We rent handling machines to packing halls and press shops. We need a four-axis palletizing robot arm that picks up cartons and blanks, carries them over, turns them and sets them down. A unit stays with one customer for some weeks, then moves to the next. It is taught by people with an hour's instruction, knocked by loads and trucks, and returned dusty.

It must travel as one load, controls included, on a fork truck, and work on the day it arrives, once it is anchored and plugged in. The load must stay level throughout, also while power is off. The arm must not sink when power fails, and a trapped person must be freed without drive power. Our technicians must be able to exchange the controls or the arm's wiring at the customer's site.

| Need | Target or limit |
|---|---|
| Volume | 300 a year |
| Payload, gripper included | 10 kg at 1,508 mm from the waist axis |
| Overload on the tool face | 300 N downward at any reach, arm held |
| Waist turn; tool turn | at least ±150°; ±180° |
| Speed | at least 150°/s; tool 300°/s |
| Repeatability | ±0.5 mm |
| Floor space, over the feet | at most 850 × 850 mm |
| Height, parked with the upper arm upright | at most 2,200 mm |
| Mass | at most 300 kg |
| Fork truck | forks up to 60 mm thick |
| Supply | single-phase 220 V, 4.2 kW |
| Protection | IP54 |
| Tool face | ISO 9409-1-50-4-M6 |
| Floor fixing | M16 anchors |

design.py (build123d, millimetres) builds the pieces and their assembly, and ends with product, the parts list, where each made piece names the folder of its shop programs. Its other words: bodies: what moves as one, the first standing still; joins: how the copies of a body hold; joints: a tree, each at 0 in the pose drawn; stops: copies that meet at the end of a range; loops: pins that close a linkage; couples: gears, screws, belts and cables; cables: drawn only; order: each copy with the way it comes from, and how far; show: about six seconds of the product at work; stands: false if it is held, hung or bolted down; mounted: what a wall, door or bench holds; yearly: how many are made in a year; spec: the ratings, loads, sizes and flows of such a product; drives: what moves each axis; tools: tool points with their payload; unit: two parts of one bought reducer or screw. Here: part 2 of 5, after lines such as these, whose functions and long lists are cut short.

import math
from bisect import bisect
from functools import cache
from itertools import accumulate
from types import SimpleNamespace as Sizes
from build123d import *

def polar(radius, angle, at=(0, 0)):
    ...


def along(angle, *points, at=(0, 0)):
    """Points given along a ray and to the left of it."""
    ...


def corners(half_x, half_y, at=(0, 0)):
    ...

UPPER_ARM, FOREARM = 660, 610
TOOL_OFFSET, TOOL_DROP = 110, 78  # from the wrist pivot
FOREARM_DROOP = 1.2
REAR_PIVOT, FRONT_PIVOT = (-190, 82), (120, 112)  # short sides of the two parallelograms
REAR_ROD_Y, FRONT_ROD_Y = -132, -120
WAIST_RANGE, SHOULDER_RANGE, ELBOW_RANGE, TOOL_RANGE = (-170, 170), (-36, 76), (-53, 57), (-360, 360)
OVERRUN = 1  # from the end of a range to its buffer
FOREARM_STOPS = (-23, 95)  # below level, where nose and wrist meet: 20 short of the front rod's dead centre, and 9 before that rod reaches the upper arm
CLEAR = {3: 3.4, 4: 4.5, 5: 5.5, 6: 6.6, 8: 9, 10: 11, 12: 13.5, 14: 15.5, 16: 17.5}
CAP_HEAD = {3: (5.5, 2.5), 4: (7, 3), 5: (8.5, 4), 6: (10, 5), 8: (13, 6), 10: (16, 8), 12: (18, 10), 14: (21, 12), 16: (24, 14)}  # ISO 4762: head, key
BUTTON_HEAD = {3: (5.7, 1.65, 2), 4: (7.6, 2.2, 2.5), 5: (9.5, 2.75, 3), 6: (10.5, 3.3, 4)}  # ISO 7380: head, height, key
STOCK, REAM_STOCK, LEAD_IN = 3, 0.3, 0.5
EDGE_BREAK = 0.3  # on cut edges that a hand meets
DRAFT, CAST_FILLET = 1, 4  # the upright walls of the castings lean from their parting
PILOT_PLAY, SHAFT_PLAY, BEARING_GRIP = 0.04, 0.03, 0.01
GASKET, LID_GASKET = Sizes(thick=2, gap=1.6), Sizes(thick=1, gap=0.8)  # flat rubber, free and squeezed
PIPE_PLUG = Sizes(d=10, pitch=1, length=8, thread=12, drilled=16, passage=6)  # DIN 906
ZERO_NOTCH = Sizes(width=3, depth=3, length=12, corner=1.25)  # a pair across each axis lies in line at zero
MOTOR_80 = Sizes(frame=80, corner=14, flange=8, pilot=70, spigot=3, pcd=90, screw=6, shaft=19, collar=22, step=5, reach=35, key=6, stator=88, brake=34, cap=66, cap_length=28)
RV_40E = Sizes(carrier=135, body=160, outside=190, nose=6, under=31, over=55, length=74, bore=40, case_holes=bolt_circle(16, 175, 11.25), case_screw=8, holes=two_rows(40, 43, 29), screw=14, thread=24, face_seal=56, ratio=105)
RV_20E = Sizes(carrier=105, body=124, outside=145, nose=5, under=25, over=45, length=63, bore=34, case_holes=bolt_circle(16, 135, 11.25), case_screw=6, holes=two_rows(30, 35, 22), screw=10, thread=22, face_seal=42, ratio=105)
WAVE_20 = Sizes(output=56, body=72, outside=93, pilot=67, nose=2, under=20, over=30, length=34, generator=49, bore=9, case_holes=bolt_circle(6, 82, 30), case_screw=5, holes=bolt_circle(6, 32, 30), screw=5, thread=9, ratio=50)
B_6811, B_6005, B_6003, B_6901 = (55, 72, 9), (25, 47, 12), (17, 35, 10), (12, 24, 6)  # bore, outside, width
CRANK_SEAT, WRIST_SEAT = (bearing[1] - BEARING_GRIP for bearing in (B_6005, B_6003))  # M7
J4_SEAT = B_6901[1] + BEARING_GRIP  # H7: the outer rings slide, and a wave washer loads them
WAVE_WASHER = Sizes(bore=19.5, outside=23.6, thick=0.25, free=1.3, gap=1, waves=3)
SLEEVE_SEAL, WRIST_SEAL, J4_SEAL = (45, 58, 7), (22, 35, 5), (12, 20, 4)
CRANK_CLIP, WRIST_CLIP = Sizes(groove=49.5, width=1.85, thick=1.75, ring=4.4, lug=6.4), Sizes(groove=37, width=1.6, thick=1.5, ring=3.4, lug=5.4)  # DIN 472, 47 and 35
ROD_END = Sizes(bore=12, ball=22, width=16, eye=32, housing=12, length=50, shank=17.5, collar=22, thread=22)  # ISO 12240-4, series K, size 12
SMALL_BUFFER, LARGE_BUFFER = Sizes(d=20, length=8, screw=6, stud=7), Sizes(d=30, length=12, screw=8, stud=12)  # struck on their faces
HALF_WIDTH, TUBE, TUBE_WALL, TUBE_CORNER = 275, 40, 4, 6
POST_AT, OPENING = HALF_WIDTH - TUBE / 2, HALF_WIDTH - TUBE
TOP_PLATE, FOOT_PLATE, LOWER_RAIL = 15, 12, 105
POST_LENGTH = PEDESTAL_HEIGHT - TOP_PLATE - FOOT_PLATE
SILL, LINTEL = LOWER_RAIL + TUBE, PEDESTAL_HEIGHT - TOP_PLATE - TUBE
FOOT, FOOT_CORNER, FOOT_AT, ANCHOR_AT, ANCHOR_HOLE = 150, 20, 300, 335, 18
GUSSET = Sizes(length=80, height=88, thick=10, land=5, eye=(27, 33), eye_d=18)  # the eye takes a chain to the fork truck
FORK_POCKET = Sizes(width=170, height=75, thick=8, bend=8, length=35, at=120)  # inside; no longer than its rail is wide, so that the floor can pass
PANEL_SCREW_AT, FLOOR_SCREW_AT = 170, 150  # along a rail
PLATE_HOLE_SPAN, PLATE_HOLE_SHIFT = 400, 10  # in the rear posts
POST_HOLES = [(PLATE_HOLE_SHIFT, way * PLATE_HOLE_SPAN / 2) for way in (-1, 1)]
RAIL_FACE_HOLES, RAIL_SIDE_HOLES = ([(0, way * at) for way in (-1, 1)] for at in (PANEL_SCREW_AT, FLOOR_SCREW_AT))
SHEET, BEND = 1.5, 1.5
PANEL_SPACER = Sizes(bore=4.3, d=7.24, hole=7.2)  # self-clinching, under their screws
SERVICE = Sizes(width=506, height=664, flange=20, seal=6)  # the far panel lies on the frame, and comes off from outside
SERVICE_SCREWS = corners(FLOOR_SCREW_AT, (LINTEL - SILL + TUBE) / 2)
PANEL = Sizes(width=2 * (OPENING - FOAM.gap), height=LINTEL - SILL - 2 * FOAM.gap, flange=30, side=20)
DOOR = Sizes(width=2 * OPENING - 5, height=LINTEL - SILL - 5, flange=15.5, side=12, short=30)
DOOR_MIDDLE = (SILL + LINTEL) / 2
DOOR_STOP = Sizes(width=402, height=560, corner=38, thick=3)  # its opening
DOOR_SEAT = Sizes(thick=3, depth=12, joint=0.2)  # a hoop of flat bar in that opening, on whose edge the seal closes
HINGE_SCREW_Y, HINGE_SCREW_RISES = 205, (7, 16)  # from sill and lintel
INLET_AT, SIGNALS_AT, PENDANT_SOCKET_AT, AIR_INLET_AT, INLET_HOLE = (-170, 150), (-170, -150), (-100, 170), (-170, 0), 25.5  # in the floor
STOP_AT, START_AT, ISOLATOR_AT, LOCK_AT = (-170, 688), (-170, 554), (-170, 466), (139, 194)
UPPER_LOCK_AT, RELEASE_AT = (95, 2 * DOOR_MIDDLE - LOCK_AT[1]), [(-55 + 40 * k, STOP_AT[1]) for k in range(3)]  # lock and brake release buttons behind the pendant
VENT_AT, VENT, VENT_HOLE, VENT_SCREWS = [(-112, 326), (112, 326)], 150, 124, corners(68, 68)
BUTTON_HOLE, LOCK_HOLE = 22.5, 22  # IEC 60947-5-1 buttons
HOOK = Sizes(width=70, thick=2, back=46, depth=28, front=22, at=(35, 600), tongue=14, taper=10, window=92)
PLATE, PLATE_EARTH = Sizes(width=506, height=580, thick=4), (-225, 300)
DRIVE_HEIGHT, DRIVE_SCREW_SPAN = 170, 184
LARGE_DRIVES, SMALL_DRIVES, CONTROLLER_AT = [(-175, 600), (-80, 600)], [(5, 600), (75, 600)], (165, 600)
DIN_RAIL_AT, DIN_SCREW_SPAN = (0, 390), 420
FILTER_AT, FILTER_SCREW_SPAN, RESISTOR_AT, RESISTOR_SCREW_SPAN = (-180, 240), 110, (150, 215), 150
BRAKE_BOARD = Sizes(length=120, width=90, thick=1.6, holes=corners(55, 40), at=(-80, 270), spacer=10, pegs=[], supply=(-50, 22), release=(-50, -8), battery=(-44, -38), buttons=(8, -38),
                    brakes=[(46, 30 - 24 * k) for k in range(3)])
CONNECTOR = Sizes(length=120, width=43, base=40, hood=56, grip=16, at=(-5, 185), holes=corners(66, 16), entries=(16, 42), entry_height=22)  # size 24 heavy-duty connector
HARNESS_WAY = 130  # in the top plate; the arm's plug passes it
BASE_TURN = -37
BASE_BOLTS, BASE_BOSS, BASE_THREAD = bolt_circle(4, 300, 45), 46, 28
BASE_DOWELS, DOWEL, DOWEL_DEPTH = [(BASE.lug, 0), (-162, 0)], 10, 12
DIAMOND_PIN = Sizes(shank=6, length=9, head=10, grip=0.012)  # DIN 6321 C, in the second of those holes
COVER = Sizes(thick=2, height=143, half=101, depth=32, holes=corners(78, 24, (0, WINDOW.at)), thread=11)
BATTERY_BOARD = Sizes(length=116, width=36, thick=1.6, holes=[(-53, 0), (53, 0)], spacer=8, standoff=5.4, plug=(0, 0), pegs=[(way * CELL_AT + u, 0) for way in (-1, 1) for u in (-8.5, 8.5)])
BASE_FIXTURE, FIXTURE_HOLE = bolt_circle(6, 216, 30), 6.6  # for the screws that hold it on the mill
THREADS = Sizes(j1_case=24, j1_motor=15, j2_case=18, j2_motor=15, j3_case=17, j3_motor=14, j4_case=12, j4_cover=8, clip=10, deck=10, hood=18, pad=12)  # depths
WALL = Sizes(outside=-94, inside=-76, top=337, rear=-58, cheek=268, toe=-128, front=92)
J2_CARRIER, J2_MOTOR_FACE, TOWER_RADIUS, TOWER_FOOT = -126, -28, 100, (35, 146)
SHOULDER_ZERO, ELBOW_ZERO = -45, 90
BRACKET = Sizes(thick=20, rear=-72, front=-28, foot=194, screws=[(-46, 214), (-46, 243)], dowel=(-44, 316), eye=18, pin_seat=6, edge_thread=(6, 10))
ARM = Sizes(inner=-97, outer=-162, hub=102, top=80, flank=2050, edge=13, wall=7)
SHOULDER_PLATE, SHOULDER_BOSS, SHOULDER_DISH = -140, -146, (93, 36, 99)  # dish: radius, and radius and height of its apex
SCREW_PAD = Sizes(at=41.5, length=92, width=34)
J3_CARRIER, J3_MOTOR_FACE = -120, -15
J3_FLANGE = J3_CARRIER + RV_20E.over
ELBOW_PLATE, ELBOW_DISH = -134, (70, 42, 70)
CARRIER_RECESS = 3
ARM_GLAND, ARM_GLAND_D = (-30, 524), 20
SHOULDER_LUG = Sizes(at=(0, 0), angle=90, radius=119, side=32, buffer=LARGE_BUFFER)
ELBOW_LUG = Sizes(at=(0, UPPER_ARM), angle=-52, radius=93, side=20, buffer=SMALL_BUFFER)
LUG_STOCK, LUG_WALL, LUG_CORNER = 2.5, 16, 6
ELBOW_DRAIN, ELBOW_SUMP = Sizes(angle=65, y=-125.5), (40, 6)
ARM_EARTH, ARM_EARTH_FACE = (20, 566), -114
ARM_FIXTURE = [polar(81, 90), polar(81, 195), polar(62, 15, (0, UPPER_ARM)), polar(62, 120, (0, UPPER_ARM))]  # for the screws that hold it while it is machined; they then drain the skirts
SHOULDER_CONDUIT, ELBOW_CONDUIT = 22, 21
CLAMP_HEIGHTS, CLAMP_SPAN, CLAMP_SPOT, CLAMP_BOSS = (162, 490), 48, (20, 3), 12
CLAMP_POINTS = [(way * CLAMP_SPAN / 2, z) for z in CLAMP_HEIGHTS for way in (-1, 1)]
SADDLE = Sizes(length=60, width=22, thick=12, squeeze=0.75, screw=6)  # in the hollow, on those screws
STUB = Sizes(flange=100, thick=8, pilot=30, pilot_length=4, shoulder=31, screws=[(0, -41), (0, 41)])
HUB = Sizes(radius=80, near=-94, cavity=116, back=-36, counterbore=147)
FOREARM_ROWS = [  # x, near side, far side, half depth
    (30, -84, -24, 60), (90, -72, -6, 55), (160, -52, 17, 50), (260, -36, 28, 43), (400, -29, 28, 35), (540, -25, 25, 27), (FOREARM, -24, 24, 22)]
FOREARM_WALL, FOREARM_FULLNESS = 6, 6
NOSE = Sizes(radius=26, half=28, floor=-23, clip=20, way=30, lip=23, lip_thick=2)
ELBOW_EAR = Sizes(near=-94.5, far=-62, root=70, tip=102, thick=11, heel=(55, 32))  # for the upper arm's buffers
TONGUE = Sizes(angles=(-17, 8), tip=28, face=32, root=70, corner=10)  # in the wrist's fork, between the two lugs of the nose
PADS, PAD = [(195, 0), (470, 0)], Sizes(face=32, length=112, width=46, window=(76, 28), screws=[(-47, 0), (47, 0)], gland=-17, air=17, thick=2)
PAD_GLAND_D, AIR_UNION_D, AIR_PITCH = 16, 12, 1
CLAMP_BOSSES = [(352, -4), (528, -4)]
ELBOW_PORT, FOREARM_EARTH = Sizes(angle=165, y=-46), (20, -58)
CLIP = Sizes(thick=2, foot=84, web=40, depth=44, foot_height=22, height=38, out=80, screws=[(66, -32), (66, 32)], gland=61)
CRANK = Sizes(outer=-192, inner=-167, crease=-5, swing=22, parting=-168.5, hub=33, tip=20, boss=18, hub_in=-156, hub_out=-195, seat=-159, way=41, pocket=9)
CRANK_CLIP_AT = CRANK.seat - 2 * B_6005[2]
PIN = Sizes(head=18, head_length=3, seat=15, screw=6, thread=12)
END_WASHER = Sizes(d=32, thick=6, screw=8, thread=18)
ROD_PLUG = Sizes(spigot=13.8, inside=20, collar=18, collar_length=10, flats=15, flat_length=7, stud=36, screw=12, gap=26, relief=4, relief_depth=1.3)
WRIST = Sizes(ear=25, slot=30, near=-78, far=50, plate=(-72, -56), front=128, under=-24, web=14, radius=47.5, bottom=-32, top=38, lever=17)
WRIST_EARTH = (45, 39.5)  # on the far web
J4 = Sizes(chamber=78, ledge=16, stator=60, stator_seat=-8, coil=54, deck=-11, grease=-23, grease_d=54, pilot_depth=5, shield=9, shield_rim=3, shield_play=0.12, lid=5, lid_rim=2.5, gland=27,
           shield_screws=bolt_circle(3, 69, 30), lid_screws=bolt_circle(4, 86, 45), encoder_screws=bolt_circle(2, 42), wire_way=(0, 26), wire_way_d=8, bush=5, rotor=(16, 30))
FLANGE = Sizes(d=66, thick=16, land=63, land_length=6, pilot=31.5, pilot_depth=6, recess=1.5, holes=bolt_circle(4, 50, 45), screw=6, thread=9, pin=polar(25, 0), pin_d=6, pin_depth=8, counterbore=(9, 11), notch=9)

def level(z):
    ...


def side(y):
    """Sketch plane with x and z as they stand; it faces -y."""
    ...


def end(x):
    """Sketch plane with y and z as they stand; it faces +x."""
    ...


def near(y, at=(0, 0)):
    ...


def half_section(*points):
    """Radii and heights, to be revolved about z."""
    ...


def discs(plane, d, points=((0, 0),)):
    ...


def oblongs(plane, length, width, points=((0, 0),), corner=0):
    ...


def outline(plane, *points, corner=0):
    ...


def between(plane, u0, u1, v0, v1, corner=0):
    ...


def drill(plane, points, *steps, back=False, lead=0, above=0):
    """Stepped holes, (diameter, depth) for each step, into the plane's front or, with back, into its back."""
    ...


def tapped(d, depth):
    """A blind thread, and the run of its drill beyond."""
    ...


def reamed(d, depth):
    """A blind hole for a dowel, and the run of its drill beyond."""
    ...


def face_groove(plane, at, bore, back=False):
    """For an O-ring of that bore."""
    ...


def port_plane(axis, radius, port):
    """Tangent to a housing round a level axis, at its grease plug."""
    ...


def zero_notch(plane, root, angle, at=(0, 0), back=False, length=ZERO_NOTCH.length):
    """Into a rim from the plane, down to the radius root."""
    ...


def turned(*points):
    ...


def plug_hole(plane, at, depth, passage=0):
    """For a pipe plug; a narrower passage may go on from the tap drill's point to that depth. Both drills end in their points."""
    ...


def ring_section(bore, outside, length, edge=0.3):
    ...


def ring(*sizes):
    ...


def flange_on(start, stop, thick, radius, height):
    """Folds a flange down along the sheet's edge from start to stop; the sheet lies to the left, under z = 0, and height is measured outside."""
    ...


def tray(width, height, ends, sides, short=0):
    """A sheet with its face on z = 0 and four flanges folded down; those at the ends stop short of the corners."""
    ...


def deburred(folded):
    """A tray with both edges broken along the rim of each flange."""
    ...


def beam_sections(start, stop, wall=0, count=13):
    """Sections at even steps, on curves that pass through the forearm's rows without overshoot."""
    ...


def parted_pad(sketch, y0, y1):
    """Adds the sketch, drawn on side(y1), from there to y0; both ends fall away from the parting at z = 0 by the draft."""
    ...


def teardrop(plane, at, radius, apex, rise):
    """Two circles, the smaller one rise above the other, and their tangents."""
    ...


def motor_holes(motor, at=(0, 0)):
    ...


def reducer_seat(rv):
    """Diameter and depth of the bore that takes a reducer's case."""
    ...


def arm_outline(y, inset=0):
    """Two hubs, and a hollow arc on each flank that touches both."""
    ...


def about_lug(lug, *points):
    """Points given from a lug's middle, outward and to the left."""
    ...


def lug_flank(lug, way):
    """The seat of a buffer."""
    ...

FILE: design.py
@cache
def arm_skin():
    with BuildPart() as arm:
        extrude(arm_outline(ARM.inner), ARM.inner - ARM.outer, taper=DRAFT)
        fillet(arm.faces().sort_by(Axis.Y)[0].edges(), ARM.edge)
        # Both ends fall away toward their tips
        extrude(outline(end(-120), (-141, -110), (ARM.outer - 2, 10), (-180, 10), (-180, -110)), 240, mode=Mode.SUBTRACT)
        extrude(outline(end(-120), (ARM.outer - 1, UPPER_ARM - 105), (-136, UPPER_ARM + 85), (-180, UPPER_ARM + 85), (-180, UPPER_ARM - 105)), 240, mode=Mode.SUBTRACT)
        # A shallow flute along the outer face
        with BuildSketch(Plane((0, ARM.outer - 58, 0), x_dir=(0, 1, 0), z_dir=(1, 0, 0))) as flute:
            with BuildLine():
                Polyline((57, 190), (0, 190), (0, 475), (57, 475))
                ThreePointArc((57, 190), (60.5, 332), (57, 475))
            make_face()
        revolve(flute.sketch, Axis((0, ARM.outer - 58, 0), (0, 0, 1)), mode=Mode.SUBTRACT)
        for lug in (SHOULDER_LUG, ELBOW_LUG):
            extrude(outline(side(ARM.inner), *about_lug(lug, *corners(lug.side / 2, lug.side / 2 + LUG_STOCK)), corner=LUG_CORNER), -lug.side, taper=1.5 * DRAFT)
    return arm.part


@cache
def arm_core():
    """The hollow of the arm and the two dishes through which it opens."""
    with BuildPart() as core:
        with BuildSketch(side(ARM.inner - ARM.wall)) as hollow:
            add(arm_outline(0, ARM.wall).rotate(Axis.X, -90))
            add(between(Plane.XY, -120, 120, ARM.hub + 1, UPPER_ARM - ARM.top - 1), mode=Mode.INTERSECT)
            fillet(hollow.vertices(), 2 * CAST_FILLET)
        extrude(amount=ARM.inner - ARM.outer - 2 * ARM.wall, taper=DRAFT)
        fillet(core.edges().filter_by(Plane.XZ), ARM.edge - ARM.wall)
        extrude(outline(side(ARM.inner), *about_lug(SHOULDER_LUG, *corners(SHOULDER_LUG.side - 6, SHOULDER_LUG.side - 4)), corner=10), LUG_WALL, mode=Mode.SUBTRACT)
        extrude(between(side(ARM.inner), ARM_EARTH[0] - 9, ARM_EARTH[0] + 9, ARM_EARTH[1] - 9, UPPER_ARM - ARM.top + 10, 8), ARM.inner - ARM_EARTH_FACE, mode=Mode.SUBTRACT)
        extrude(discs(side(ARM.inner), 36, [ARM_GLAND]), 11, mode=Mode.SUBTRACT)
        extrude(discs(side(ARM.outer + CLAMP_BOSS), CLAMP_SPOT[0] + 4, CLAMP_POINTS), CLAMP_BOSS, mode=Mode.SUBTRACT)
        for floor, at, way, (radius, apex, rise) in ((SHOULDER_PLATE, (0, 0), 1, SHOULDER_DISH), (ELBOW_PLATE - 2, (0, UPPER_ARM), -1, ELBOW_DISH)):
            with BuildPart() as dish:
                extrude(teardrop(side(floor), at, radius - 2, apex - 2, way * rise), floor - ARM.outer + 33, taper=-5)
                fillet(dish.faces().sort_by(Axis.Y)[-1].edges(), CAST_FILLET)
        with BuildSketch(side(SHOULDER_PLATE)) as bosses:
            with Locations(*[(way * SCREW_PAD.at, 0) for way in (-1, 1)]):
                SlotOverall(SCREW_PAD.length, SCREW_PAD.width, rotation=90)
        extrude(bosses.sketch, SHOULDER_PLATE - SHOULDER_BOSS + 2, taper=8, mode=Mode.SUBTRACT)
    return core.part


@cache
def arm_recess_cores():
    """Inside the two skirts that cover the reducers' screws."""
    cores = []
    for at, d, carrier in (((0, 0), RV_40E.outside + 3, J2_CARRIER), ((0, UPPER_ARM), RV_20E.outside + 4, J3_CARRIER)):
        with BuildPart() as core:
            extrude(discs(side(ARM.inner), d, [at]), ARM.inner - carrier - CARRIER_RECESS, taper=2 * DRAFT)
            fillet(core.faces().sort_by(Axis.Y)[0].edges(), CAST_FILLET)
        cores.append(core.part)
    return cores


@cache
def upper_arm_casting():
    with BuildPart() as arm:
        add(arm_skin())
        add([arm_core(), *arm_recess_cores()], mode=Mode.SUBTRACT)
    return arm.part


def at_elbow(points):
    return [(x, UPPER_ARM + z) for x, z in points]


ELBOW_DRAIN_PLUG, ELBOW_DRAIN_DEPTH = port_plane((0, UPPER_ARM), ARM.top - 0.5, ELBOW_DRAIN), ARM.top - ELBOW_SUMP[0] / 2 + 2
ARM_NOTCHES = [(RV_40E.outside / 2 - 1, SHOULDER_ZERO, (0, 0)), (RV_20E.outside / 2 - 1, ELBOW_ZERO, (0, UPPER_ARM))]


def make_upper_arm():
    elbow = [(0, UPPER_ARM)]
    with BuildPart() as arm:
        add(upper_arm_casting())
        drill(side(J2_CARRIER + CARRIER_RECESS), [(0, 0)], (RV_40E.carrier + PILOT_PLAY, CARRIER_RECESS), back=True, lead=LEAD_IN)
        drill(side(J3_CARRIER + CARRIER_RECESS), elbow, (RV_20E.carrier + PILOT_PLAY, CARRIER_RECESS), back=True, lead=LEAD_IN)
        for lug in (SHOULDER_LUG, ELBOW_LUG):
            for way in (-1, 1):
                extrude(outline(side(ARM.inner), *about_lug(lug, *corners(lug.side, LUG_STOCK, (0, way * (lug.side / 2 + LUG_STOCK))))), -lug.side, mode=Mode.SUBTRACT)
            drill(lug_flank(lug, 1), [(0, 0)], (lug.buffer.screw, lug.side))
        for notch in ARM_NOTCHES:
            zero_notch(side(ARM.inner), *notch, back=True)
        # Grease ways on the carriers' side, and the earth screw
        drill(side(SHOULDER_PLATE), [(0, 0)], (PIPE_PLUG.d, J2_CARRIER - SHOULDER_PLATE), lead=LEAD_IN)
        drill(side(J3_CARRIER), elbow, ELBOW_SUMP, back=True)
        plug_hole(ELBOW_DRAIN_PLUG, (0, 0), PIPE_PLUG.drilled, passage=ELBOW_DRAIN_DEPTH)
        drill(side(ARM_EARTH_FACE), [ARM_EARTH], *tapped(5, THREADS.clip))
        drill(side(ARM.inner), [ARM_GLAND], (ARM_GLAND_D, 14), back=True)
        extrude(oblongs(side(SHOULDER_BOSS), 2 * SCREW_PAD.at + SCREW_PAD.width, SCREW_PAD.length), STOCK, mode=Mode.SUBTRACT)
        drill(side(SHOULDER_BOSS), RV_40E.holes, (CLEAR[RV_40E.screw], 25))
        drill(side(ELBOW_PLATE), elbow, (STUB.flange + 2, 0), (STUB.pilot, STUB.pilot_length + 1), above=STOCK)
        drill(side(ELBOW_PLATE), at_elbow(RV_20E.holes), (CLEAR[RV_20E.screw], 20))
        drill(side(ELBOW_PLATE), at_elbow(STUB.screws), (6, 20))
        through = (FIXTURE_HOLE, J3_CARRIER + CARRIER_RECESS - SHOULDER_PLATE + 1)
        drill(side(SHOULDER_PLATE), ARM_FIXTURE[:2], through, lead=LEAD_IN)
        drill(side(J3_CARRIER + CARRIER_RECESS), ARM_FIXTURE[2:], through, back=True)
        drill(side(ARM.outer), CLAMP_POINTS, CLAMP_SPOT, (CLEAR[SADDLE.screw], CLAMP_BOSS))
    return arm.part


SADDLE_SCREWS = [(way * CLAMP_SPAN / 2, SADDLE.thick / 2) for way in (-1, 1)]


def make_conduit_saddle():
    """Presses the shoulder conduit to the arm's outer wall; it stands on y = 0, on two bosses."""
    s, r = SADDLE, SHOULDER_CONDUIT / 2 - 0.25
    crown = SHOULDER_CONDUIT + ARM.wall - CLAMP_BOSS - s.squeeze
    with BuildPart() as saddle:
        with BuildSketch():
            add(between(Plane.XY, -s.length / 2, s.length / 2, 0, s.width, 2))
            with Locations((0, crown - 2 * r)):
                SlotOverall(4 * r, 2 * r, rotation=90, mode=Mode.SUBTRACT)
        extrude(amount=s.thick)
        drill(side(0), SADDLE_SCREWS, (s.screw, s.width))
    return saddle.part


def stub_section():
    """From the face that lies on the upper arm, outward."""
    seat = ELBOW_PLATE - CRANK.seat
    tip, pilot, journal = seat + 2 * B_6005[2] - 0.5, (STUB.pilot - SHAFT_PLAY) / 2, B_6005[0] / 2
    return [(0, -STUB.pilot_length), (pilot - LEAD_IN, -STUB.pilot_length), (pilot, LEAD_IN - STUB.pilot_length), (pilot, 0), (STUB.flange / 2, 0), (STUB.flange / 2, STUB.thick - 1), (STUB.flange / 2 - 1, STUB.thick),
            (STUB.shoulder / 2, STUB.thick), (STUB.shoulder / 2, seat), (journal, seat), (journal, tip - LEAD_IN), (journal - LEAD_IN, tip), (0, tip)]


def make_crank_stub():
    with BuildPart() as stub:
        revolve(half_section(*stub_section()), Axis.Z)
        drill(level(STUB.thick), RV_20E.holes, (CLEAR[RV_20E.screw], STUB.thick))
        drill(level(STUB.thick), STUB.screws, (CLEAR[6], STUB.thick))
        drill(level(stub_section()[-1][1]), [(0, 0)], *tapped(END_WASHER.screw, END_WASHER.thread))
    return stub.part


# ================================================================ bell crank
def crank_outline(y):
    with BuildSketch(side(y)) as shape:
        with BuildLine():
            hub = ThreePointArc(*[polar(CRANK.hub, a) for a in (-135, -80, -28)])
            rear = ThreePointArc(*[polar(CRANK.tip, a, REAR_PIVOT) for a in (91, 180, 262)])
            front = ThreePointArc(*[polar(CRANK.tip, a, FRONT_PIVOT) for a in (-55, 20, 102)])
            ThreePointArc(rear @ 1, (-102, 33), hub @ 0)
            ThreePointArc(hub @ 1, (70, 45), front @ 0)
            FilletPolyline(rear @ 0, (10, 106), front @ 1, radius=200)
        make_face()
    return shape.sketch


def crank_slab(outer, inner):
    """Seen from above: flat over the upper arm, and swung in toward the front rod."""
    tip = FRONT_PIVOT[0] + CRANK.tip + 2
    return outline(level(-60), (-230, outer), (CRANK.crease, outer), (tip, outer + CRANK.swing), (tip, inner + CRANK.swing), (CRANK.crease + 10, inner), (-230, inner))


def rod_seats():
    """The faces on which the balls of the rod ends bear: crank rear, crank front, bracket, wrist."""
    half = ROD_END.width / 2
    return REAR_ROD_Y - half, FRONT_ROD_Y - half, REAR_ROD_Y + half, FRONT_ROD_Y + half


@cache
def crank_casting():
    with BuildPart() as crank:
        extrude(crank_outline(CRANK.parting), 30, taper=2 * DRAFT)
        extrude(crank_outline(CRANK.parting), -30, taper=2 * DRAFT)
        extrude(crank_slab(CRANK.outer, CRANK.inner), 220, mode=Mode.INTERSECT)
        with BuildPart(mode=Mode.SUBTRACT) as pocket:
            extrude(outline(side(CRANK.parting - 1), (-152, 85), (-8, 20), (22, 26), (102, 106), (10, 88), corner=7), 30, taper=-6)
            extrude(crank_slab(CRANK.outer - 10, CRANK.outer + CRANK.pocket), 220, mode=Mode.INTERSECT)
            floor = [e for f in pocket.faces() if f.normal_at().Y > 0.9 for e in f.edges()]
            fillet([e for e in floor if floor.count(e) == 1], CAST_FILLET)
        extrude(discs(side(CRANK.parting), 2 * CRANK.hub - 1), CRANK.parting - CRANK.hub_out + 2, taper=2 * DRAFT)
        extrude(discs(side(CRANK.parting), 2 * CRANK.hub - 1), CRANK.parting - CRANK.hub_in - 2, taper=2 * DRAFT)
        for at, seat in zip((REAR_PIVOT, FRONT_PIVOT), rod_seats()):
            extrude(discs(side(CRANK.parting), 2 * CRANK.boss + 1, [at]), CRANK.parting - seat - 2, taper=3 * DRAFT)
    return crank.part


def pin_seat(y, at, back):
    drill(side(y), [at], (ROD_END.bore, PIN.seat + 1), *tapped(PIN.screw, PIN.seat + 1 + PIN.thread), back=back, lead=LEAD_IN)


def make_bell_crank():
    with BuildPart() as crank:
        add(crank_casting())
        split(bisect_by=side(CRANK.hub_out), keep=Keep.BOTTOM)
        extrude(discs(side(CRANK.hub_in), 2 * CRANK.hub + 2), -STOCK, mode=Mode.SUBTRACT)
        drill(side(CRANK.hub_out), [(0, 0)], (CRANK_SEAT, CRANK.seat - CRANK.hub_out), (CRANK.way, 45), lead=LEAD_IN)
        extrude(discs(side(CRANK_CLIP_AT), CRANK_CLIP.groove), CRANK_CLIP.width, mode=Mode.SUBTRACT)
        for at, seat in zip((REAR_PIVOT, FRONT_PIVOT), rod_seats()):
            extrude(discs(side(seat), 2 * CRANK.boss + 4, [at]), -STOCK, mode=Mode.SUBTRACT)
            pin_seat(seat, at, back=True)
    return crank.part


def washer_section():
    """Takes an ISO 10642 M8 head flush."""
    r, hole, sink = END_WASHER.d / 2, CLEAR[END_WASHER.screw] / 2, 1.12 * END_WASHER.screw
    return [(hole, 0), (r - 0.5, 0), (r - 0.5, END_WASHER.thick - 0.5), (r - 1, END_WASHER.thick), (sink, END_WASHER.thick), (hole, END_WASHER.thick - sink + hole)]


def make_end_washer():
    return turned(*washer_section())


# ================================================================ rods
def tube_length(centres):
    return centres - 2 * (ROD_END.length + ROD_PLUG.gap)


def make_rod_tube(size, centres):
    with BuildPart() as tube:
        with BuildSketch():
            Circle(size[0] / 2)
            Circle(size[0] / 2 - size[1], mode=Mode.SUBTRACT)
        extrude(amount=tube_length(centres))
    return tube.part


def plug_section():
    """z = 0 is the end of the tube; the M12 stud has a relief at its root."""
    p, r = ROD_PLUG, ROD_PLUG.screw / 2
    tip = p.collar_length + p.stud
    return [(0, -p.inside), (p.spigot / 2 - LEAD_IN, -p.inside), (p.spigot / 2, LEAD_IN - p.inside), (p.spigot / 2, 0), (p.collar / 2, 0), (p.collar / 2, p.collar_length),
            (r - p.relief_depth, p.collar_length), (r - p.relief_depth, p.collar_length + p.relief), (r, p.collar_length + p.relief), (r, tip - 1.2), (r - 1.2, tip), (0, tip)]


def make_rod_plug():
    p = ROD_PLUG
    with BuildPart() as plug:
        revolve(half_section(*plug_section()), Axis.Z)
        extrude(oblongs(level(p.collar_length), p.collar, 4, [(0, way * (p.flats / 2 + 2)) for way in (-1, 1)]), -p.flat_length, mode=Mode.SUBTRACT)  # for a spanner
    return plug.part


def pin_section():
    """z = 0 is the underside of its head."""
    r, hole, length = (ROD_END.bore - SHAFT_PLAY) / 2, CLEAR[PIN.screw] / 2, ROD_END.width + PIN.seat
    return [(hole, -length), (r - LEAD_IN, -length), (r, LEAD_IN - length), (r, 0), (PIN.head / 2, 0), (PIN.head / 2, PIN.head_length - 0.5), (PIN.head / 2 - 0.5, PIN.head_length), (hole, PIN.head_length)]


def make_rod_pin():
    return turned(*pin_section())


# ================================================================ forearm
ELBOW_PLUG = port_plane((0, 0), HUB.radius, ELBOW_PORT)
FOREARM_NOTCH = (RV_20E.outside / 2 - 1, ELBOW_ZERO + FOREARM_DROOP)
J3_MOTOR_SEAL, CLIP_SEAT = MOTOR_80.pilot + 4, (CLIP.out + 2, CLIP.foot + 4)


def forearm_top(x):
    a, b = next((a, b) for a, b in zip(FOREARM_ROWS, FOREARM_ROWS[1:]) if a[0] <= x < b[0])
    return a[3] + (b[3] - a[3]) * (x - a[0]) / (b[0] - a[0])


@cache
def forearm_skin():
    with BuildPart() as arm:
        parted_pad(discs(side(J3_MOTOR_FACE + STOCK + 1), 2 * HUB.radius), HUB.near - STOCK - 1, J3_MOTOR_FACE + STOCK + 1)
        add(near(J3_MOTOR_FACE + 5) * turned((HUB.radius - 9, 0), (HUB.radius + 1, 0), (HUB.radius + 1, 10)), mode=Mode.SUBTRACT)
        loft(beam_sections(FOREARM_ROWS[0][0], FOREARM))
        parted_pad(discs(side(NOSE.half + STOCK), 2 * NOSE.radius, [(FOREARM, 0)]), -NOSE.half - STOCK, NOSE.half + STOCK)
        parted_pad(oblongs(side(PAD.face + STOCK), PAD.length, PAD.width, PADS, 12), 4, PAD.face + STOCK)
        for x, y in CLAMP_BOSSES:
            extrude(discs(level(forearm_top(x) - 5), 18, [(x, y)]), 10, taper=10)
        ear, face = ELBOW_EAR, ELBOW_LUG.side / 2 + SMALL_BUFFER.length
        for way, limit in zip((-1, 1), ELBOW_RANGE):
            plan = [(ear.root, face), (ear.tip, face), (ear.tip, face + ear.thick), (ear.heel[0], face + ear.heel[1])]
            parted_pad(outline(side(ear.far), *along(ELBOW_LUG.angle + FOREARM_DROOP + limit + way * OVERRUN, *[(u, way * v) for u, v in plan[::way]]), corner=2), ear.near, ear.far)
        # Lugs on the nose, which stop the levelling linkage
        parted_pad(outline(side(-4), *along(TONGUE.angles[1] + FOREARM_STOPS[1], (15, 0), (42, 0), (43, 10), (20, 32), at=(FOREARM, 0)), corner=2), -24, -4)
        parted_pad(outline(side(24), *along(TONGUE.angles[0] + FOREARM_STOPS[0], (15, -22), (40, -6), (42, 0), (20, 0), at=(FOREARM, 0)), corner=1), -24, 24)
    return arm.part


@cache
def forearm_cores():
    """The hollow of the beam with its two windows, and that of the elbow housing."""
    with BuildPart() as beam:
        loft(beam_sections(HUB.radius + 10, FOREARM - 60, FOREARM_WALL, 11))
        extrude(oblongs(side(-2), *PAD.window, PADS, 10), -85)
        with BuildSketch(side(PAD.face - 19)) as bosses:
            for x, _ in PADS:
                with Locations(*[(x + u + math.copysign(1, u), 0) for u, _ in PAD.screws]):
                    Circle(8)
        extrude(bosses.sketch, -24, mode=Mode.SUBTRACT)
    with BuildPart() as housing:
        drill_steps = [(HUB.counterbore - 2 * STOCK, HUB.near - 45, J3_FLANGE - STOCK), (HUB.cavity, J3_FLANGE - STOCK, HUB.back), (MOTOR_80.pilot - 2 * STOCK, HUB.back, J3_MOTOR_FACE + 45)]
        for d, start, stop in drill_steps:
            extrude(discs(side(stop), d), stop - start)
        fillet([e for e in housing.edges().filter_by(GeomType.CIRCLE) if abs(e.arc_center.Y - HUB.back) + abs(2 * e.radius - HUB.cavity) < 0.01], CAST_FILLET)
    return beam.part, housing.part


@cache
def forearm_casting():
    with BuildPart() as arm:
        add(forearm_skin())
        add(forearm_cores(), mode=Mode.SUBTRACT)
    return arm.part


def pad_screws():
    return [(x + u, 0) for x, _ in PADS for u, _ in PAD.screws]


def make_forearm():
    centre, nose = [(0, 0)], [(FOREARM, 0)]
    with BuildPart() as arm:
        add(forearm_casting())
        # Elbow reducer, from the near side
        split(bisect_by=side(HUB.near), keep=Keep.BOTTOM)
        drill(side(HUB.near), centre, (HUB.counterbore, J3_FLANGE - HUB.near))
        drill(side(J3_FLANGE), centre, reducer_seat(RV_20E), lead=LEAD_IN)
        drill(side(J3_FLANGE), RV_20E.case_holes, *tapped(RV_20E.case_screw, THREADS.j3_case))
        drill(side(-NOSE.half), nose, (2 * NOSE.radius + 2, 0), (NOSE.lip, 10), above=STOCK + 1)
        zero_notch(side(HUB.near), *FOREARM_NOTCH)
        # Elbow motor, covers and wrist bearings, from the far side
        extrude(discs(side(J3_MOTOR_FACE), 2 * HUB.radius + 2), -12, mode=Mode.SUBTRACT)
        extrude(oblongs(side(J3_MOTOR_FACE), *CLIP_SEAT, [(CLIP_SEAT[0] / 2, 0)], 5), -12, mode=Mode.SUBTRACT)
        drill(side(J3_MOTOR_FACE), centre, (MOTOR_80.pilot + PILOT_PLAY, J3_MOTOR_FACE - HUB.back + 1), back=True, lead=LEAD_IN)
        face_groove(side(J3_MOTOR_FACE), (0, 0), J3_MOTOR_SEAL, back=True)
        drill(side(J3_MOTOR_FACE), motor_holes(MOTOR_80), *tapped(MOTOR_80.screw, THREADS.j3_motor), back=True)
        drill(side(J3_MOTOR_FACE), [*CLIP.screws, FOREARM_EARTH], *tapped(5, THREADS.clip), back=True)
        split(bisect_by=side(PAD.face))
        drill(side(PAD.face), pad_screws(), *tapped(5, THREADS.pad), back=True)
        drill(side(NOSE.half), nose, (2 * NOSE.radius + 2, 0), back=True, above=STOCK + 1)
        drill(side(NOSE.half), nose, (WRIST_SEAT, NOSE.half - NOSE.floor), (NOSE.way, 2 * NOSE.half - NOSE.lip_thick), back=True, lead=LEAD_IN)
        extrude(discs(side(NOSE.clip), WRIST_CLIP.groove, nose), -WRIST_CLIP.width, mode=Mode.SUBTRACT)
        plug_hole(ELBOW_PLUG, (0, 0), HUB.radius - HUB.cavity / 2 + 2)
    return arm.part


def make_forearm_cover():
    with BuildPart() as cover:
        extrude(oblongs(Plane.XY, PAD.length - 2, PAD.width - 2, corner=11), PAD.thick)
        drill(Plane.XY, PAD.screws, (CLEAR[5], PAD.thick), back=True)
        drill(Plane.XY, [(PAD.gland, 0)], (PAD_GLAND_D + 0.5, PAD.thick), back=True)
        drill(Plane.XY, [(PAD.air, 0)], (AIR_UNION_D + 0.5, PAD.thick), back=True)
    return cover.part


def make_forearm_gasket():
    with BuildPart() as gasket:
        extrude(oblongs(Plane.XY, PAD.length - 2, PAD.width - 2, corner=11), GASKET.thick)
        extrude(oblongs(Plane.XY, *PAD.window, corner=10), GASKET.thick, mode=Mode.SUBTRACT)
        drill(Plane.XY, PAD.screws, (CLEAR[5], GASKET.thick), back=True)
    return gasket.part


def make_conduit_bracket():
    """A channel; its web lies under z = 0, its foot stands at y = 0, and x runs along the bends."""
    c = CLIP
    with BuildPart() as clip:
        u, outer = c.foot / 2, 2 * c.thick
        extrude(outline(Plane.XY, (-u, outer), (u, outer), (u, outer + 6), (c.web / 2, c.depth - outer - 6), (c.web / 2, c.depth - outer), (-c.web / 2, c.depth - outer), (-c.web / 2, c.depth - outer - 6), (-u, outer + 6)), -c.thick)
        flange_on((-u, outer), (u, outer), c.thick, c.thick, c.foot_height)
        flange_on((c.web / 2, c.depth - outer), (-c.web / 2, c.depth - outer), c.thick, c.thick, c.height)
        drill(side(0), [(z, x - c.out) for x, z in c.screws], (CLEAR[5], c.thick))
        drill(side(c.depth), [(0, c.gland - c.out)], (ARM_GLAND_D + 0.5, c.thick), back=True)
    return clip.part


# ================================================================ wrist (from its pivot)
def about_tool(points):
    return [(TOOL_OFFSET + x, y) for x, y in points]

@cache
def wrist_casting():
    w, tool = WRIST, [(TOOL_OFFSET, 0)]
    with BuildPart() as wrist:
        # Motor body
        extrude(discs(Plane.XY, 2 * w.radius + 1, tool), w.top + STOCK, taper=DRAFT)
        extrude(discs(Plane.XY, 2 * w.radius + 1, tool), w.bottom - STOCK, taper=DRAFT)
        # Lever plate, with the boss for the front rod
        with BuildPart():
            with BuildSketch(side(w.plate[1] + 1)):
                with BuildLine():
                    top = ThreePointArc(*[polar(w.lever, a, FRONT_PIVOT) for a in (132, 60, -8)])
                    Polyline(top @ 1, (w.front - 1, 50), (w.front, 0), (0, 0), (0, 10), (16, 19), top @ 0)
                make_face()
            extrude(amount=w.plate[1] - w.plate[0] + 2)
            extrude(between(Plane.XY, -10, 2 * w.front, *w.plate), FRONT_PIVOT[1] + w.lever + 1, taper=DRAFT, mode=Mode.INTERSECT)
        extrude(discs(side(w.plate[0] + 4), 2 * w.lever - 1, [FRONT_PIVOT]), w.plate[0] - rod_seats()[3] + 6, taper=4)
        # Ears, and the webs that tie them to the body
        for y0, y1 in ((w.near - 2.5, 2.5 - w.slot), (w.slot - 2.5, w.far + 2.5)):
            parted_pad(discs(side(y1), 2 * w.ear), y0, y1)
        web = outline(Plane.XY, (0, w.plate[0]), (w.front, w.plate[0]), (w.front, -30), (TOOL_OFFSET, 30), (TOOL_OFFSET - 8, w.radius - 1), (0, w.radius), (0, w.slot + 2), (52, w.slot + 2), (66, 18), (66, -18), (52, -w.slot - 2), (0, -w.slot - 2))
        extrude(web, w.web, taper=2 * DRAFT)
        extrude(web, w.under, taper=2 * DRAFT)
        low, high = ([(x, x * math.tan(math.radians(angle))) for x in (TONGUE.tip, TONGUE.root)] for angle in TONGUE.angles)
        extrude(outline(side(w.slot + 6), (TONGUE.tip - 1, 0), *low, *high[::-1]), 2 * (w.slot + 6))
        # Pad for the socket
        extrude(between(Plane.XY, TOOL_OFFSET - 13, TOOL_OFFSET + 13, w.radius - 8, w.far + 2.5), w.top + STOCK - 1, taper=DRAFT)
        # Cored for the motor
        extrude(discs(level(J4.ledge + STOCK), J4.chamber - 3 * STOCK, tool), w.top, taper=-2 * DRAFT, mode=Mode.SUBTRACT)
        extrude(discs(level(J4.deck + STOCK), J4.coil - 2 * STOCK, tool), w.top, taper=-2 * DRAFT, mode=Mode.SUBTRACT)
    return wrist.part


WRIST_NOTCH, FLANGE_NOTCH = (WRIST.radius - ZERO_NOTCH.depth, 0, (TOOL_OFFSET, 0)), (FLANGE.d / 2 - ZERO_NOTCH.depth, 0)


def make_wrist_housing():
    w, centre, tool = WRIST, [(0, 0)], [(TOOL_OFFSET, 0)]
    with BuildPart() as wrist:
        add(wrist_casting())
        # Tool motor, from above
        extrude(discs(level(w.top), 2 * w.radius + 12, tool), 2 * STOCK, mode=Mode.SUBTRACT)
        drill(level(w.top), tool, (J4.chamber, w.top - J4.ledge), (J4.stator, w.top - J4.stator_seat), (J4.coil, w.top - J4.deck), (J4_SEAT, w.top - J4.deck + B_6901[2]), (J4_SEAL[1], w.top - w.bottom), lead=LEAD_IN)
        drill(level(J4.deck), tool, (J4_SEAT, B_6901[2]), lead=LEAD_IN)
        drill(level(J4.ledge), about_tool(J4.shield_screws), *tapped(3, THREADS.j4_cover))
        drill(level(w.top), about_tool(J4.lid_screws), *tapped(3, THREADS.j4_cover))
        drill(level(w.web), [WRIST_EARTH], *tapped(5, THREADS.deck))
        # Reducer, from below
        split(bisect_by=level(w.bottom))
        drill(level(w.bottom), tool, (WAVE_20.pilot + PILOT_PLAY, J4.pilot_depth), (J4.grease_d, J4.grease - w.bottom), back=True, lead=LEAD_IN)
        drill(level(w.bottom), about_tool(WAVE_20.case_holes), *tapped(WAVE_20.case_screw, THREADS.j4_case), back=True)
        extrude(between(level(-w.ear - 1), -2 * w.ear, TONGUE.face, -w.slot, w.slot, TONGUE.corner), 2 * w.ear + 2, mode=Mode.SUBTRACT)
        zero_notch(level(w.bottom), *WRIST_NOTCH, back=True)
        # Wrist shaft and socket, from the far side
        split(bisect_by=side(w.far))
        drill(side(w.far), centre, (WRIST_SEAL[0], w.far), back=True, lead=LEAD_IN)
        drill(side(0), centre, (B_6003[0], -w.near), back=True)
        drill(side(w.far), [(TOOL_OFFSET, J4.gland)], (PAD_GLAND_D, 16), back=True)
        # End washer and rod pin, from the near side
        drill(side(w.near), centre, (2 * w.ear + 2, 0), (END_WASHER.d, END_WASHER.thick), above=STOCK)
        split(bisect_by=side(rod_seats()[3]), keep=Keep.BOTTOM)
        pin_seat(rod_seats()[3], FRONT_PIVOT, back=False)
    return wrist.part


def wrist_shaft_section():
    """z is the wrist's y."""
    r, big, tip, step = B_6003[0] / 2 - 0.01, (WRIST_SEAL[0] - SHAFT_PLAY) / 2, WRIST.near + END_WASHER.thick + 2, NOSE.clip
    return [(0, tip), (r - 1, tip), (r, tip + 2), (r, step), (big - LEAD_IN, step), (big, step + 1.5), (big, WRIST.far - LEAD_IN), (big - LEAD_IN, WRIST.far), (0, WRIST.far)]


def make_wrist_shaft():
    with BuildPart() as shaft:
        revolve(half_section(*wrist_shaft_section()), Axis.Z)
        drill(level(wrist_shaft_section()[0][1]), [(0, 0)], *tapped(END_WASHER.screw, END_WASHER.thread), back=True)
    return shaft.part


WRIST_BEARING_GAP = NOSE.clip - 2 * B_6003[2] - NOSE.floor
SPACERS = {"inner": (17.2, 22, WRIST_BEARING_GAP), "outer": (30, 34.8, WRIST_BEARING_GAP), "ear": (17.2, 22, WRIST.slot + NOSE.floor),
           "bracket": (ROD_END.bore, 28, WALL.outside - BRACKET.thick - rod_seats()[2])}


COLLAR, COLLARS = NOSE.way - 0.4, {"inner": (8, 15), "ear": (4.4, 6.4)}  # they keep a spacer on the axis until the shaft is in


def spacer_section(kind):
    section, r = ring_section(*SPACERS[kind]), SPACERS[kind][1] / 2
    collar = [(r, COLLARS[kind][0]), *[(COLLAR / 2, z) for z in COLLARS[kind]], (r, COLLARS[kind][1])] if kind in COLLARS else []
    return section[:4] + collar + section[4:]


def make_spacer(kind):
    return turned(*spacer_section(kind))


J4_UPPER_BEARING = J4.ledge
J4_SHAFT_ENDS, J4_FLAT = (-44, 34), Sizes(depth=1, length=14)


def j4_shaft_section():
    """z is the wrist's."""
    low, high = J4_SHAFT_ENDS
    nose, journal, hub, step = (WAVE_20.bore - SHAFT_PLAY) / 2, (B_6901[0] + BEARING_GRIP) / 2, J4.rotor[0] / 2 - 0.02, J4_UPPER_BEARING + B_6901[2]
    return [(0, low), (nose - LEAD_IN, low), (nose, low + LEAD_IN), (nose, -28), (journal - LEAD_IN, -28), (journal, -26.5), (journal, J4.deck), (hub - 0.4, J4.deck), (hub - 0.4, J4.deck + 1), (hub + 2, J4.deck + 1), (hub + 2, J4.stator_seat + 2),
            (hub, J4.stator_seat + 2), (hub, J4_UPPER_BEARING - 2), (hub - 0.4, J4_UPPER_BEARING - 1), (hub - 0.4, J4_UPPER_BEARING), (journal, J4_UPPER_BEARING), (journal, step - LEAD_IN), (journal - LEAD_IN, step),
            (4 - 0.01, step), (4 - 0.01, high - LEAD_IN), (3.5, high), (0, high)]


def make_j4_shaft():
    with BuildPart() as shaft:
        revolve(half_section(*j4_shaft_section()), Axis.Z)
        extrude(between(level(J4_SHAFT_ENDS[0]), WAVE_20.bore / 2 - J4_FLAT.depth, 10, -10, 10), J4_FLAT.length, mode=Mode.SUBTRACT)  # drives the wave generator
        drill(level(J4_SHAFT_ENDS[0]), [(0, 0)], *tapped(3, 9), back=True)
    return shaft.part


def shield_section():
    r, seat = (J4.chamber - J4.shield_play) / 2, B_6901[2] + WAVE_WASHER.gap
    return [(9.5, seat), (J4_SEAT / 2, seat), (J4_SEAT / 2, 0.3), (J4_SEAT / 2 + 0.3, 0), (r - LEAD_IN, 0), (r, LEAD_IN), (r, J4.shield_rim), (r - 14, J4.shield_rim), (r - 14, J4.shield), (9.5, J4.shield)]


def make_j4_shield():
    with BuildPart() as shield:
        revolve(half_section(*shield_section()), Axis.Z)
        drill(level(J4.shield_rim), J4.shield_screws, (CLEAR[3], J4.shield_rim))
        drill(level(J4.shield), J4.encoder_screws, (3, J4.shield))
        drill(level(J4.shield), [J4.wire_way], (J4.wire_way_d, J4.shield))
    return shield.part


def lid_section():
    r, spigot = WRIST.radius - 0.5, J4.chamber / 2 - 0.1
    return [(0, 0), (spigot - 2.5, 0), (spigot - 2.5, -2), (spigot, -2), (spigot, 0), (r, 0), (r, J4.lid_rim - LEAD_IN), (r - LEAD_IN, J4.lid_rim), (spigot - 1, J4.lid_rim), (spigot - 4, J4.lid), (0, J4.lid)]


def make_j4_lid():
    with BuildPart() as lid:
        revolve(half_section(*lid_section()), Axis.Z)
        drill(level(J4.lid_rim), J4.lid_screws, (CLEAR[3], J4.lid))
    return lid.part


def make_lid_gasket():
    with BuildPart() as gasket:
        extrude(discs(Plane.XY, 2 * WRIST.radius - 1), LID_GASKET.thick)
        drill(Plane.XY, [(0, 0)], (J4.chamber, LID_GASKET.thick), back=True)
        drill(Plane.XY, J4.lid_screws, (CLEAR[3], LID_GASKET.thick), back=True)
    return gasket.part


def flange_section():
    """z = 0 is the tool face."""
    r, land, pilot, seat, top = FLANGE.d / 2, (FLANGE.land - SHAFT_PLAY) / 2, FLANGE.pilot / 2, (WAVE_20.output + PILOT_PLAY) / 2, FLANGE.thick + FLANGE.recess
    return [(0, FLANGE.pilot_depth), (pilot, FLANGE.pilot_depth), (pilot, LEAD_IN), (pilot + LEAD_IN, 0), (land - LEAD_IN, 0), (land, LEAD_IN), (land, FLANGE.land_length), (r - EDGE_BREAK, FLANGE.land_length),
            (r, FLANGE.land_length + EDGE_BREAK), (r, top - EDGE_BREAK), (r - EDGE_BREAK, top), (seat, top), (seat, FLANGE.thick), (0, FLANGE.thick)]


def make_tool_flange():
    with BuildPart() as flange:
        revolve(half_section(*flange_section()), Axis.Z)
        drill(Plane.XY, WAVE_20.holes, FLANGE.counterbore, (CLEAR[WAVE_20.screw], FLANGE.thick), back=True, lead=LEAD_IN)
        drill(Plane.XY, FLANGE.holes, *tapped(FLANGE.screw, FLANGE.thread), back=True, lead=LEAD_IN)
        drill(Plane.XY, [FLANGE.pin], *reamed(FLANGE.pin_d, FLANGE.pin_depth), back=True, lead=LEAD_IN)
        zero_notch(level(FLANGE.thick + FLANGE.recess), *FLANGE_NOTCH, length=FLANGE.notch)
    return flange.part


# ================================================================ pedestal
def tube_of(length):
    """Along z, about its middle."""
    extrude(oblongs(Plane.XY, TUBE, TUBE, corner=TUBE_CORNER), length / 2, both=True)
    extrude(oblongs(Plane.XY, TUBE - 2 * TUBE_WALL, TUBE - 2 * TUBE_WALL, corner=TUBE_CORNER - TUBE_WALL), length / 2, both=True, mode=Mode.SUBTRACT)


def make_front_post():
    with BuildPart() as post:
        tube_of(POST_LENGTH)
    return post.part


def make_rear_post():
    with BuildPart() as post:
        tube_of(POST_LENGTH)
        drill(end(-TUBE / 2), POST_HOLES, (4, TUBE_WALL + 0.5), back=True)
    return post.part


def make_plain_rail():
    with BuildPart() as rail:
        tube_of(2 * OPENING)
    return rail.part


def make_rail():
    """Its +y face takes a panel, its +x face the floor."""
    with BuildPart() as rail:
        tube_of(2 * OPENING)
        drill(side(TUBE / 2), RAIL_FACE_HOLES, (4, TUBE_WALL + 0.5), back=True)
        drill(end(TUBE / 2), RAIL_SIDE_HOLES, (4, TUBE_WALL + 0.5))
    return rail.part


def make_far_rail():
    """Its +x face takes the floor, its -x face the service panel."""
    with BuildPart() as rail:
        tube_of(2 * OPENING)
        drill(end(TUBE / 2), RAIL_SIDE_HOLES, (4, TUBE))
    return rail.part


def turn_with_base(points):
    return [polar(math.hypot(*p), math.degrees(math.atan2(p[1], p[0])) + BASE_TURN) for p in points]


def make_top_plate():
    top = level(TOP_PLATE)
    with BuildPart() as plate:
        extrude(oblongs(Plane.XY, 2 * HALF_WIDTH, 2 * HALF_WIDTH, corner=TUBE_CORNER), TOP_PLATE)
        drill(top, corners(POST_AT, POST_AT), (10, TOP_PLATE))
        # Under the base
        drill(top, turn_with_base(BASE_BOLTS), (CLEAR[16], TOP_PLATE))
        for at, d in zip(turn_with_base(BASE_DOWELS), (DOWEL, DIAMOND_PIN.shank)):
            drill(top, [at], (d, TOP_PLATE))
        drill(top, [(0, 0)], (HARNESS_WAY, TOP_PLATE))
    return plate.part


def make_foot():
    with BuildPart() as foot:
        extrude(oblongs(Plane.XY, FOOT, FOOT, corner=FOOT_CORNER), FOOT_PLATE)
        drill(level(FOOT_PLATE), [(ANCHOR_AT - FOOT_AT, ANCHOR_AT - FOOT_AT)], (ANCHOR_HOLE, FOOT_PLATE))
    return foot.part


def make_gusset():
    g = GUSSET
    with BuildPart() as gusset:
        extrude(outline(Plane.XY, (0, 0), (g.length, 0), (g.length, g.land), (g.land, g.height), (0, g.height)), g.thick)
        drill(level(g.thick), [g.eye], (g.eye_d, g.thick))
    return gusset.part


def make_fork_pocket():
    """A flat bar folded into a U; its ends lie at y = 0, under a rail."""
    p = FORK_POCKET
    with BuildPart() as pocket:
        extrude(oblongs(Plane.XY, p.width + 2 * p.thick, 2 * (p.height + p.thick), corner=p.bend + p.thick), p.length / 2, both=True)
        extrude(oblongs(Plane.XY, p.width, 2 * p.height, corner=p.bend), p.length / 2, both=True, mode=Mode.SUBTRACT)
        split(bisect_by=side(0))
    return pocket.part


def door_opening(grown=0):
    return oblongs(Plane.XY, DOOR_STOP.width + 2 * grown, DOOR_STOP.height + 2 * grown, corner=DOOR_STOP.corner + grown)


HINGE_SCREWS = [(-HINGE_SCREW_Y, way * ((LINTEL - SILL) / 2 - rise)) for way in (-1, 1) for rise in HINGE_SCREW_RISES]


def make_door_stop():
    with BuildPart() as stop:
        extrude(oblongs(Plane.XY, 2 * OPENING, LINTEL - SILL), DOOR_STOP.thick)
        extrude(door_opening(), DOOR_STOP.thick, mode=Mode.SUBTRACT)
        drill(Plane.XY, HINGE_SCREWS, (CLEAR[4], DOOR_STOP.thick), back=True)
    return stop.part


def make_door_seat():
    """Its ends meet at the bottom."""
    with BuildPart() as seat:
        extrude(door_opening(), DOOR_SEAT.depth)
        extrude(door_opening(-DOOR_SEAT.thick), DOOR_SEAT.depth, mode=Mode.SUBTRACT)
        extrude(oblongs(Plane.XY, DOOR_SEAT.joint, 20, [(0, -DOOR_STOP.height / 2)]), DOOR_SEAT.depth, mode=Mode.SUBTRACT)
    return seat.part


def make_panel():
    with BuildPart() as panel:
        tray(PANEL.width, PANEL.height, PANEL.flange, PANEL.side)
        holes = [(way * PANEL_SCREW_AT, -TUBE / 2) for way in (-1, 1)]
        drill(side(-PANEL.height / 2), holes, (PANEL_SPACER.hole, PANEL.height))
    return panel.part


def service_panel_tray():
    with BuildPart() as panel:
        tray(SERVICE.width, SERVICE.height, SERVICE.flange, SERVICE.flange)
        drill(Plane.XY, SERVICE_SCREWS, (PANEL_SPACER.hole, SHEET))
    return panel.part


def make_service_panel():
    return deburred(service_panel_tray())


def on_door(points, at=(0, 0)):
    return [(at[0] + u, at[1] + v - DOOR_MIDDLE) for u, v in points]


def door_tray():
    with BuildPart() as door:
        tray(DOOR.width, DOOR.height, DOOR.flange, DOOR.side, DOOR.short)
        drill(Plane.XY, on_door([STOP_AT, START_AT, ISOLATOR_AT]), (BUTTON_HOLE, SHEET))
        drill(Plane.XY, on_door([LOCK_AT]), (LOCK_HOLE, SHEET))
        extrude(oblongs(Plane.XY, VENT_HOLE, VENT_HOLE, on_door(VENT_AT), 3), -SHEET, mode=Mode.SUBTRACT)
        for at in VENT_AT:
            drill(Plane.XY, on_door(VENT_SCREWS, at), (CLEAR[4], SHEET))
        # Behind the pendant
        drill(Plane.XY, on_door([UPPER_LOCK_AT]), (LOCK_HOLE, SHEET))
        drill(Plane.XY, on_door(RELEASE_AT), (BUTTON_HOLE, SHEET))
    return door.part


def make_door():
    """The face's cut edges, where the end flanges stop short, are broken."""
    u, v = DOOR.width / 2 - BEND - SHEET, DOOR.height / 2 - BEND - SHEET
    with BuildPart() as door:
        add(door_tray())
        for x in (-u, u - DOOR.short):
            for way in (-1, 1):
                extrude(outline(end(x), (way * (v - EDGE_BREAK), 0), (way * v, 0), (way * v, -EDGE_BREAK)), DOOR.short, dir=(1, 0, 0), mode=Mode.SUBTRACT)
    return door.part


def floor_tray():
    with BuildPart() as floor:
        tray(PANEL.width, PANEL.width, PANEL.flange, PANEL.side)
        drill(side(-PANEL.width / 2), [(way * FLOOR_SCREW_AT, -TUBE / 2) for way in (-1, 1)], (PANEL_SPACER.hole, PANEL.width))
        drill(Plane.XY, [INLET_AT, SIGNALS_AT, PENDANT_SOCKET_AT], (INLET_HOLE, SHEET))
        drill(Plane.XY, [AIR_INLET_AT], (AIR_UNION_D + 0.5, SHEET))
    return floor.part


def make_floor():
    return deburred(floor_tray())


def make_pendant_hook():
    """A channel; its bottom lies under z = 0, its back leg at y = 0. The front leg tapers, and so finds the pendant's slot."""
    h, outer = HOOK, 2 * HOOK.thick
    with BuildPart() as hook:
        extrude(between(Plane.XY, -h.width / 2, h.width / 2, outer, h.depth - outer), -h.thick)
        flange_on((-h.width / 2, outer), (h.width / 2, outer), h.thick, h.thick, h.back)
        flange_on((h.width / 2, h.depth - outer), (-h.width / 2, h.depth - outer), h.thick, h.thick, h.front)
        for way in (-1, 1):
            extrude(outline(side(h.depth), (way * h.width / 2, -outer - 2), (way * h.width / 2, -h.front), (way * (h.width / 2 - h.taper), -h.front)), h.thick, dir=(0, -1, 0), mode=Mode.SUBTRACT)
    return hook.part


def spaced(at, span, upright=True):
    return [(at[0], at[1] + way * span / 2) if upright else (at[0] + way * span / 2, at[1]) for way in (-1, 1)]


DEVICE_SCREWS = [p for at in (*LARGE_DRIVES, *SMALL_DRIVES, CONTROLLER_AT) for p in spaced(at, DRIVE_SCREW_SPAN)] + spaced(FILTER_AT, FILTER_SCREW_SPAN) + spaced(RESISTOR_AT, RESISTOR_SCREW_SPAN, False)
DEVICE_SCREWS += [(CONNECTOR.at[0] + u, CONNECTOR.at[1] + v) for u, v in CONNECTOR.holes]
RAIL_SCREWS = spaced(DIN_RAIL_AT, DIN_SCREW_SPAN, False)
BRAKE_SPACERS = [(BRAKE_BOARD.at[0] + u, BRAKE_BOARD.at[1] + v) for u, v in BRAKE_BOARD.holes]
PLATE_SCREWS = corners(POST_AT - PLATE_HOLE_SHIFT, PLATE_HOLE_SPAN / 2, (0, FOOT_PLATE + POST_LENGTH / 2))


def make_mounting_plate():
    """Its face lies on z = 0, and its y is the height above the floor."""
    with BuildPart() as plate:
        extrude(oblongs(Plane.XY, PLATE.width, PLATE.height, [(0, DOOR_MIDDLE)], 4), -PLATE.thick)
        drill(Plane.XY, PLATE_SCREWS, (CLEAR[4], PLATE.thick))
        drill(Plane.XY, DEVICE_SCREWS + RAIL_SCREWS, (4, PLATE.thick))
        drill(Plane.XY, BRAKE_SPACERS, (3, PLATE.thick))
    return plate.part


def make_board(board):
    with BuildPart() as pcb:
        extrude(oblongs(Plane.XY, board.length, board.width), board.thick)
        drill(level(board.thick), board.holes + board.pegs, (3.2, board.thick))
    return pcb.part


# ================================================================ bought: fasteners, bearings, seals
def key_socket(z, across, depth):
    with BuildSketch(level(z)) as socket:
        RegularPolygon(across / 2, 6, major_radius=False)
    extrude(socket.sketch, -depth, mode=Mode.SUBTRACT)


def shank(d, length):
    tip = min(0.6, 0.12 * d)
    return [(0, -length), (d / 2 - tip, -length), (d / 2, tip - length)]


@cache
def make_cap_screw(d, length):
    head, key = CAP_HEAD[d]
    with BuildPart() as screw:
        revolve(half_section(*shank(d, length), (d / 2, 0), (head / 2, 0), (head / 2, 0.9 * d), (head / 2 - 0.09 * d, d), (0, d)), Axis.Z)
        key_socket(d, key, 0.55 * d)
    return screw.part


@cache
def make_button_screw(d, length):
    head, height, key = BUTTON_HEAD[d]
    with BuildPart() as screw:
        revolve(half_section(*shank(d, length), (d / 2, 0), (head / 2, 0), (head / 2, 0.15 * height), (0.45 * head, 0.4 * height), (0.22 * head, height), (0, height)), Axis.Z)
        key_socket(height, key, 0.6 * height)
    return screw.part


def make_countersunk_screw(d, length):
    with BuildPart() as screw:
        revolve(half_section(*shank(d, length), (d / 2, -0.62 * d), (1.12 * d, 0), (0, 0)), Axis.Z)
        key_socket(0, 5, 3)
    return screw.part


def hexagon(z, across, height):
    with BuildSketch(level(z)) as flats:
        RegularPolygon(across / 2, 6, major_radius=False)
    extrude(flats.sketch, height)


def make_nut(d, across, height):
    with BuildPart() as nut:
        hexagon(0, across, height)
        drill(level(height), [(0, 0)], (d, height))
    return nut.part


def make_washer(bore, outside, thick):
    return ring(bore, outside, thick, 0)


def make_dowel(d, length):
    return turned((0, 0), (0.4 * d, 0), (d / 2, 0.1 * d), (d / 2, length - 0.1 * d), (0.4 * d, length), (0, length))


def make_diamond_pin():
    """Its head stands on z = 0, and bears toward +y and -y only."""
    p, r, shank = DIAMOND_PIN, (DOWEL - 0.01) / 2, (DIAMOND_PIN.shank + DIAMOND_PIN.grip) / 2
    with BuildPart() as pin:
        revolve(half_section((0, -p.length), (shank - LEAD_IN, -p.length), (shank, 1 - p.length), (shank, 0), (r, 0), (r, p.head - 3), (r - 1, p.head), (0, p.head)), Axis.Z)
        diamond = outline(Plane.XY, (0.8 * r, 0), (0, 1.4 * r), (-0.8 * r, 0), (0, -1.4 * r))
        extrude(discs(Plane.XY, DOWEL + 1).cut(diamond), p.head, mode=Mode.SUBTRACT)
    return pin.part


def make_hex_spacer(length, stud):
    """M3, with a stud below."""
    with BuildPart() as spacer:
        hexagon(0, 5.5, length)
        extrude(discs(Plane.XY, 3), -stud)
        drill(level(length), [(0, 0)], (3, length - 3))
    return spacer.part


def make_blind_standoff():
    """M3."""
    r, length = BATTERY_BOARD.standoff / 2 + 0.02, COVER.thick + BATTERY_BOARD.spacer
    return turned((0, 0), (r, 0), (r, length), (1.5, length), (1.5, length - 6), (0, length - 6))


def make_circlip(clip):
    with BuildPart() as circlip:
        r = clip.groove / 2
        extrude(discs(Plane.XY, clip.groove).cut(discs(Plane.XY, clip.groove - 2 * clip.ring + 2, [(1, 0)])), clip.thick)
        eyes = [polar(r - clip.lug / 2, way * 24) for way in (-1, 1)]
        extrude(discs(Plane.XY, clip.lug - 0.2, eyes), clip.thick)
        extrude(outline(Plane.XY, (0, 0), polar(2 * r, -17), polar(2 * r, 17)), clip.thick, mode=Mode.SUBTRACT)
        drill(Plane.XY, eyes, (2.5, clip.thick), back=True)
    return circlip.part


def make_eye_bolt():
    """DIN 580 M10."""
    with BuildPart() as bolt:
        revolve(half_section(*shank(10, 17), (5, 0), (12.5, 0), (12.5, 4), (8, 8), (0, 8)), Axis.Z)
        with Locations((0, 0, 23)):
            Torus(17.5, 5, rotation=(0, 90, 0))
    return bolt.part


def make_plug(d, length, head):
    with BuildPart() as plug:
        revolve(half_section(*shank(d, length), (d / 2, 0), (head / 2, 0), (head / 2, 3), (head / 2 - 1, 4), (0, 4)), Axis.Z)
        key_socket(4, d / 2, 4)
    return plug.part


def make_pipe_plug():
    with BuildPart() as plug:
        revolve(half_section(*shank(PIPE_PLUG.d, PIPE_PLUG.length), (PIPE_PLUG.d / 2, 0), (0, 0)), Axis.Z)
        key_socket(0, 5, 4)
    return plug.part


def make_blanking_plug():
    r = FIXTURE_HOLE / 2
    return turned((0, -9), (r - 0.4, -9), (r + 0.4, -7), (r + 0.4, 0), (5, 0), (4.5, 1.5), (0, 1.5))


def make_buffer(buffer):
    r = buffer.d / 2
    return turned(*shank(buffer.screw, buffer.stud), (buffer.screw / 2, 0), (r, 0), (r, buffer.length - 1), (r - 1, buffer.length), (0, buffer.length))
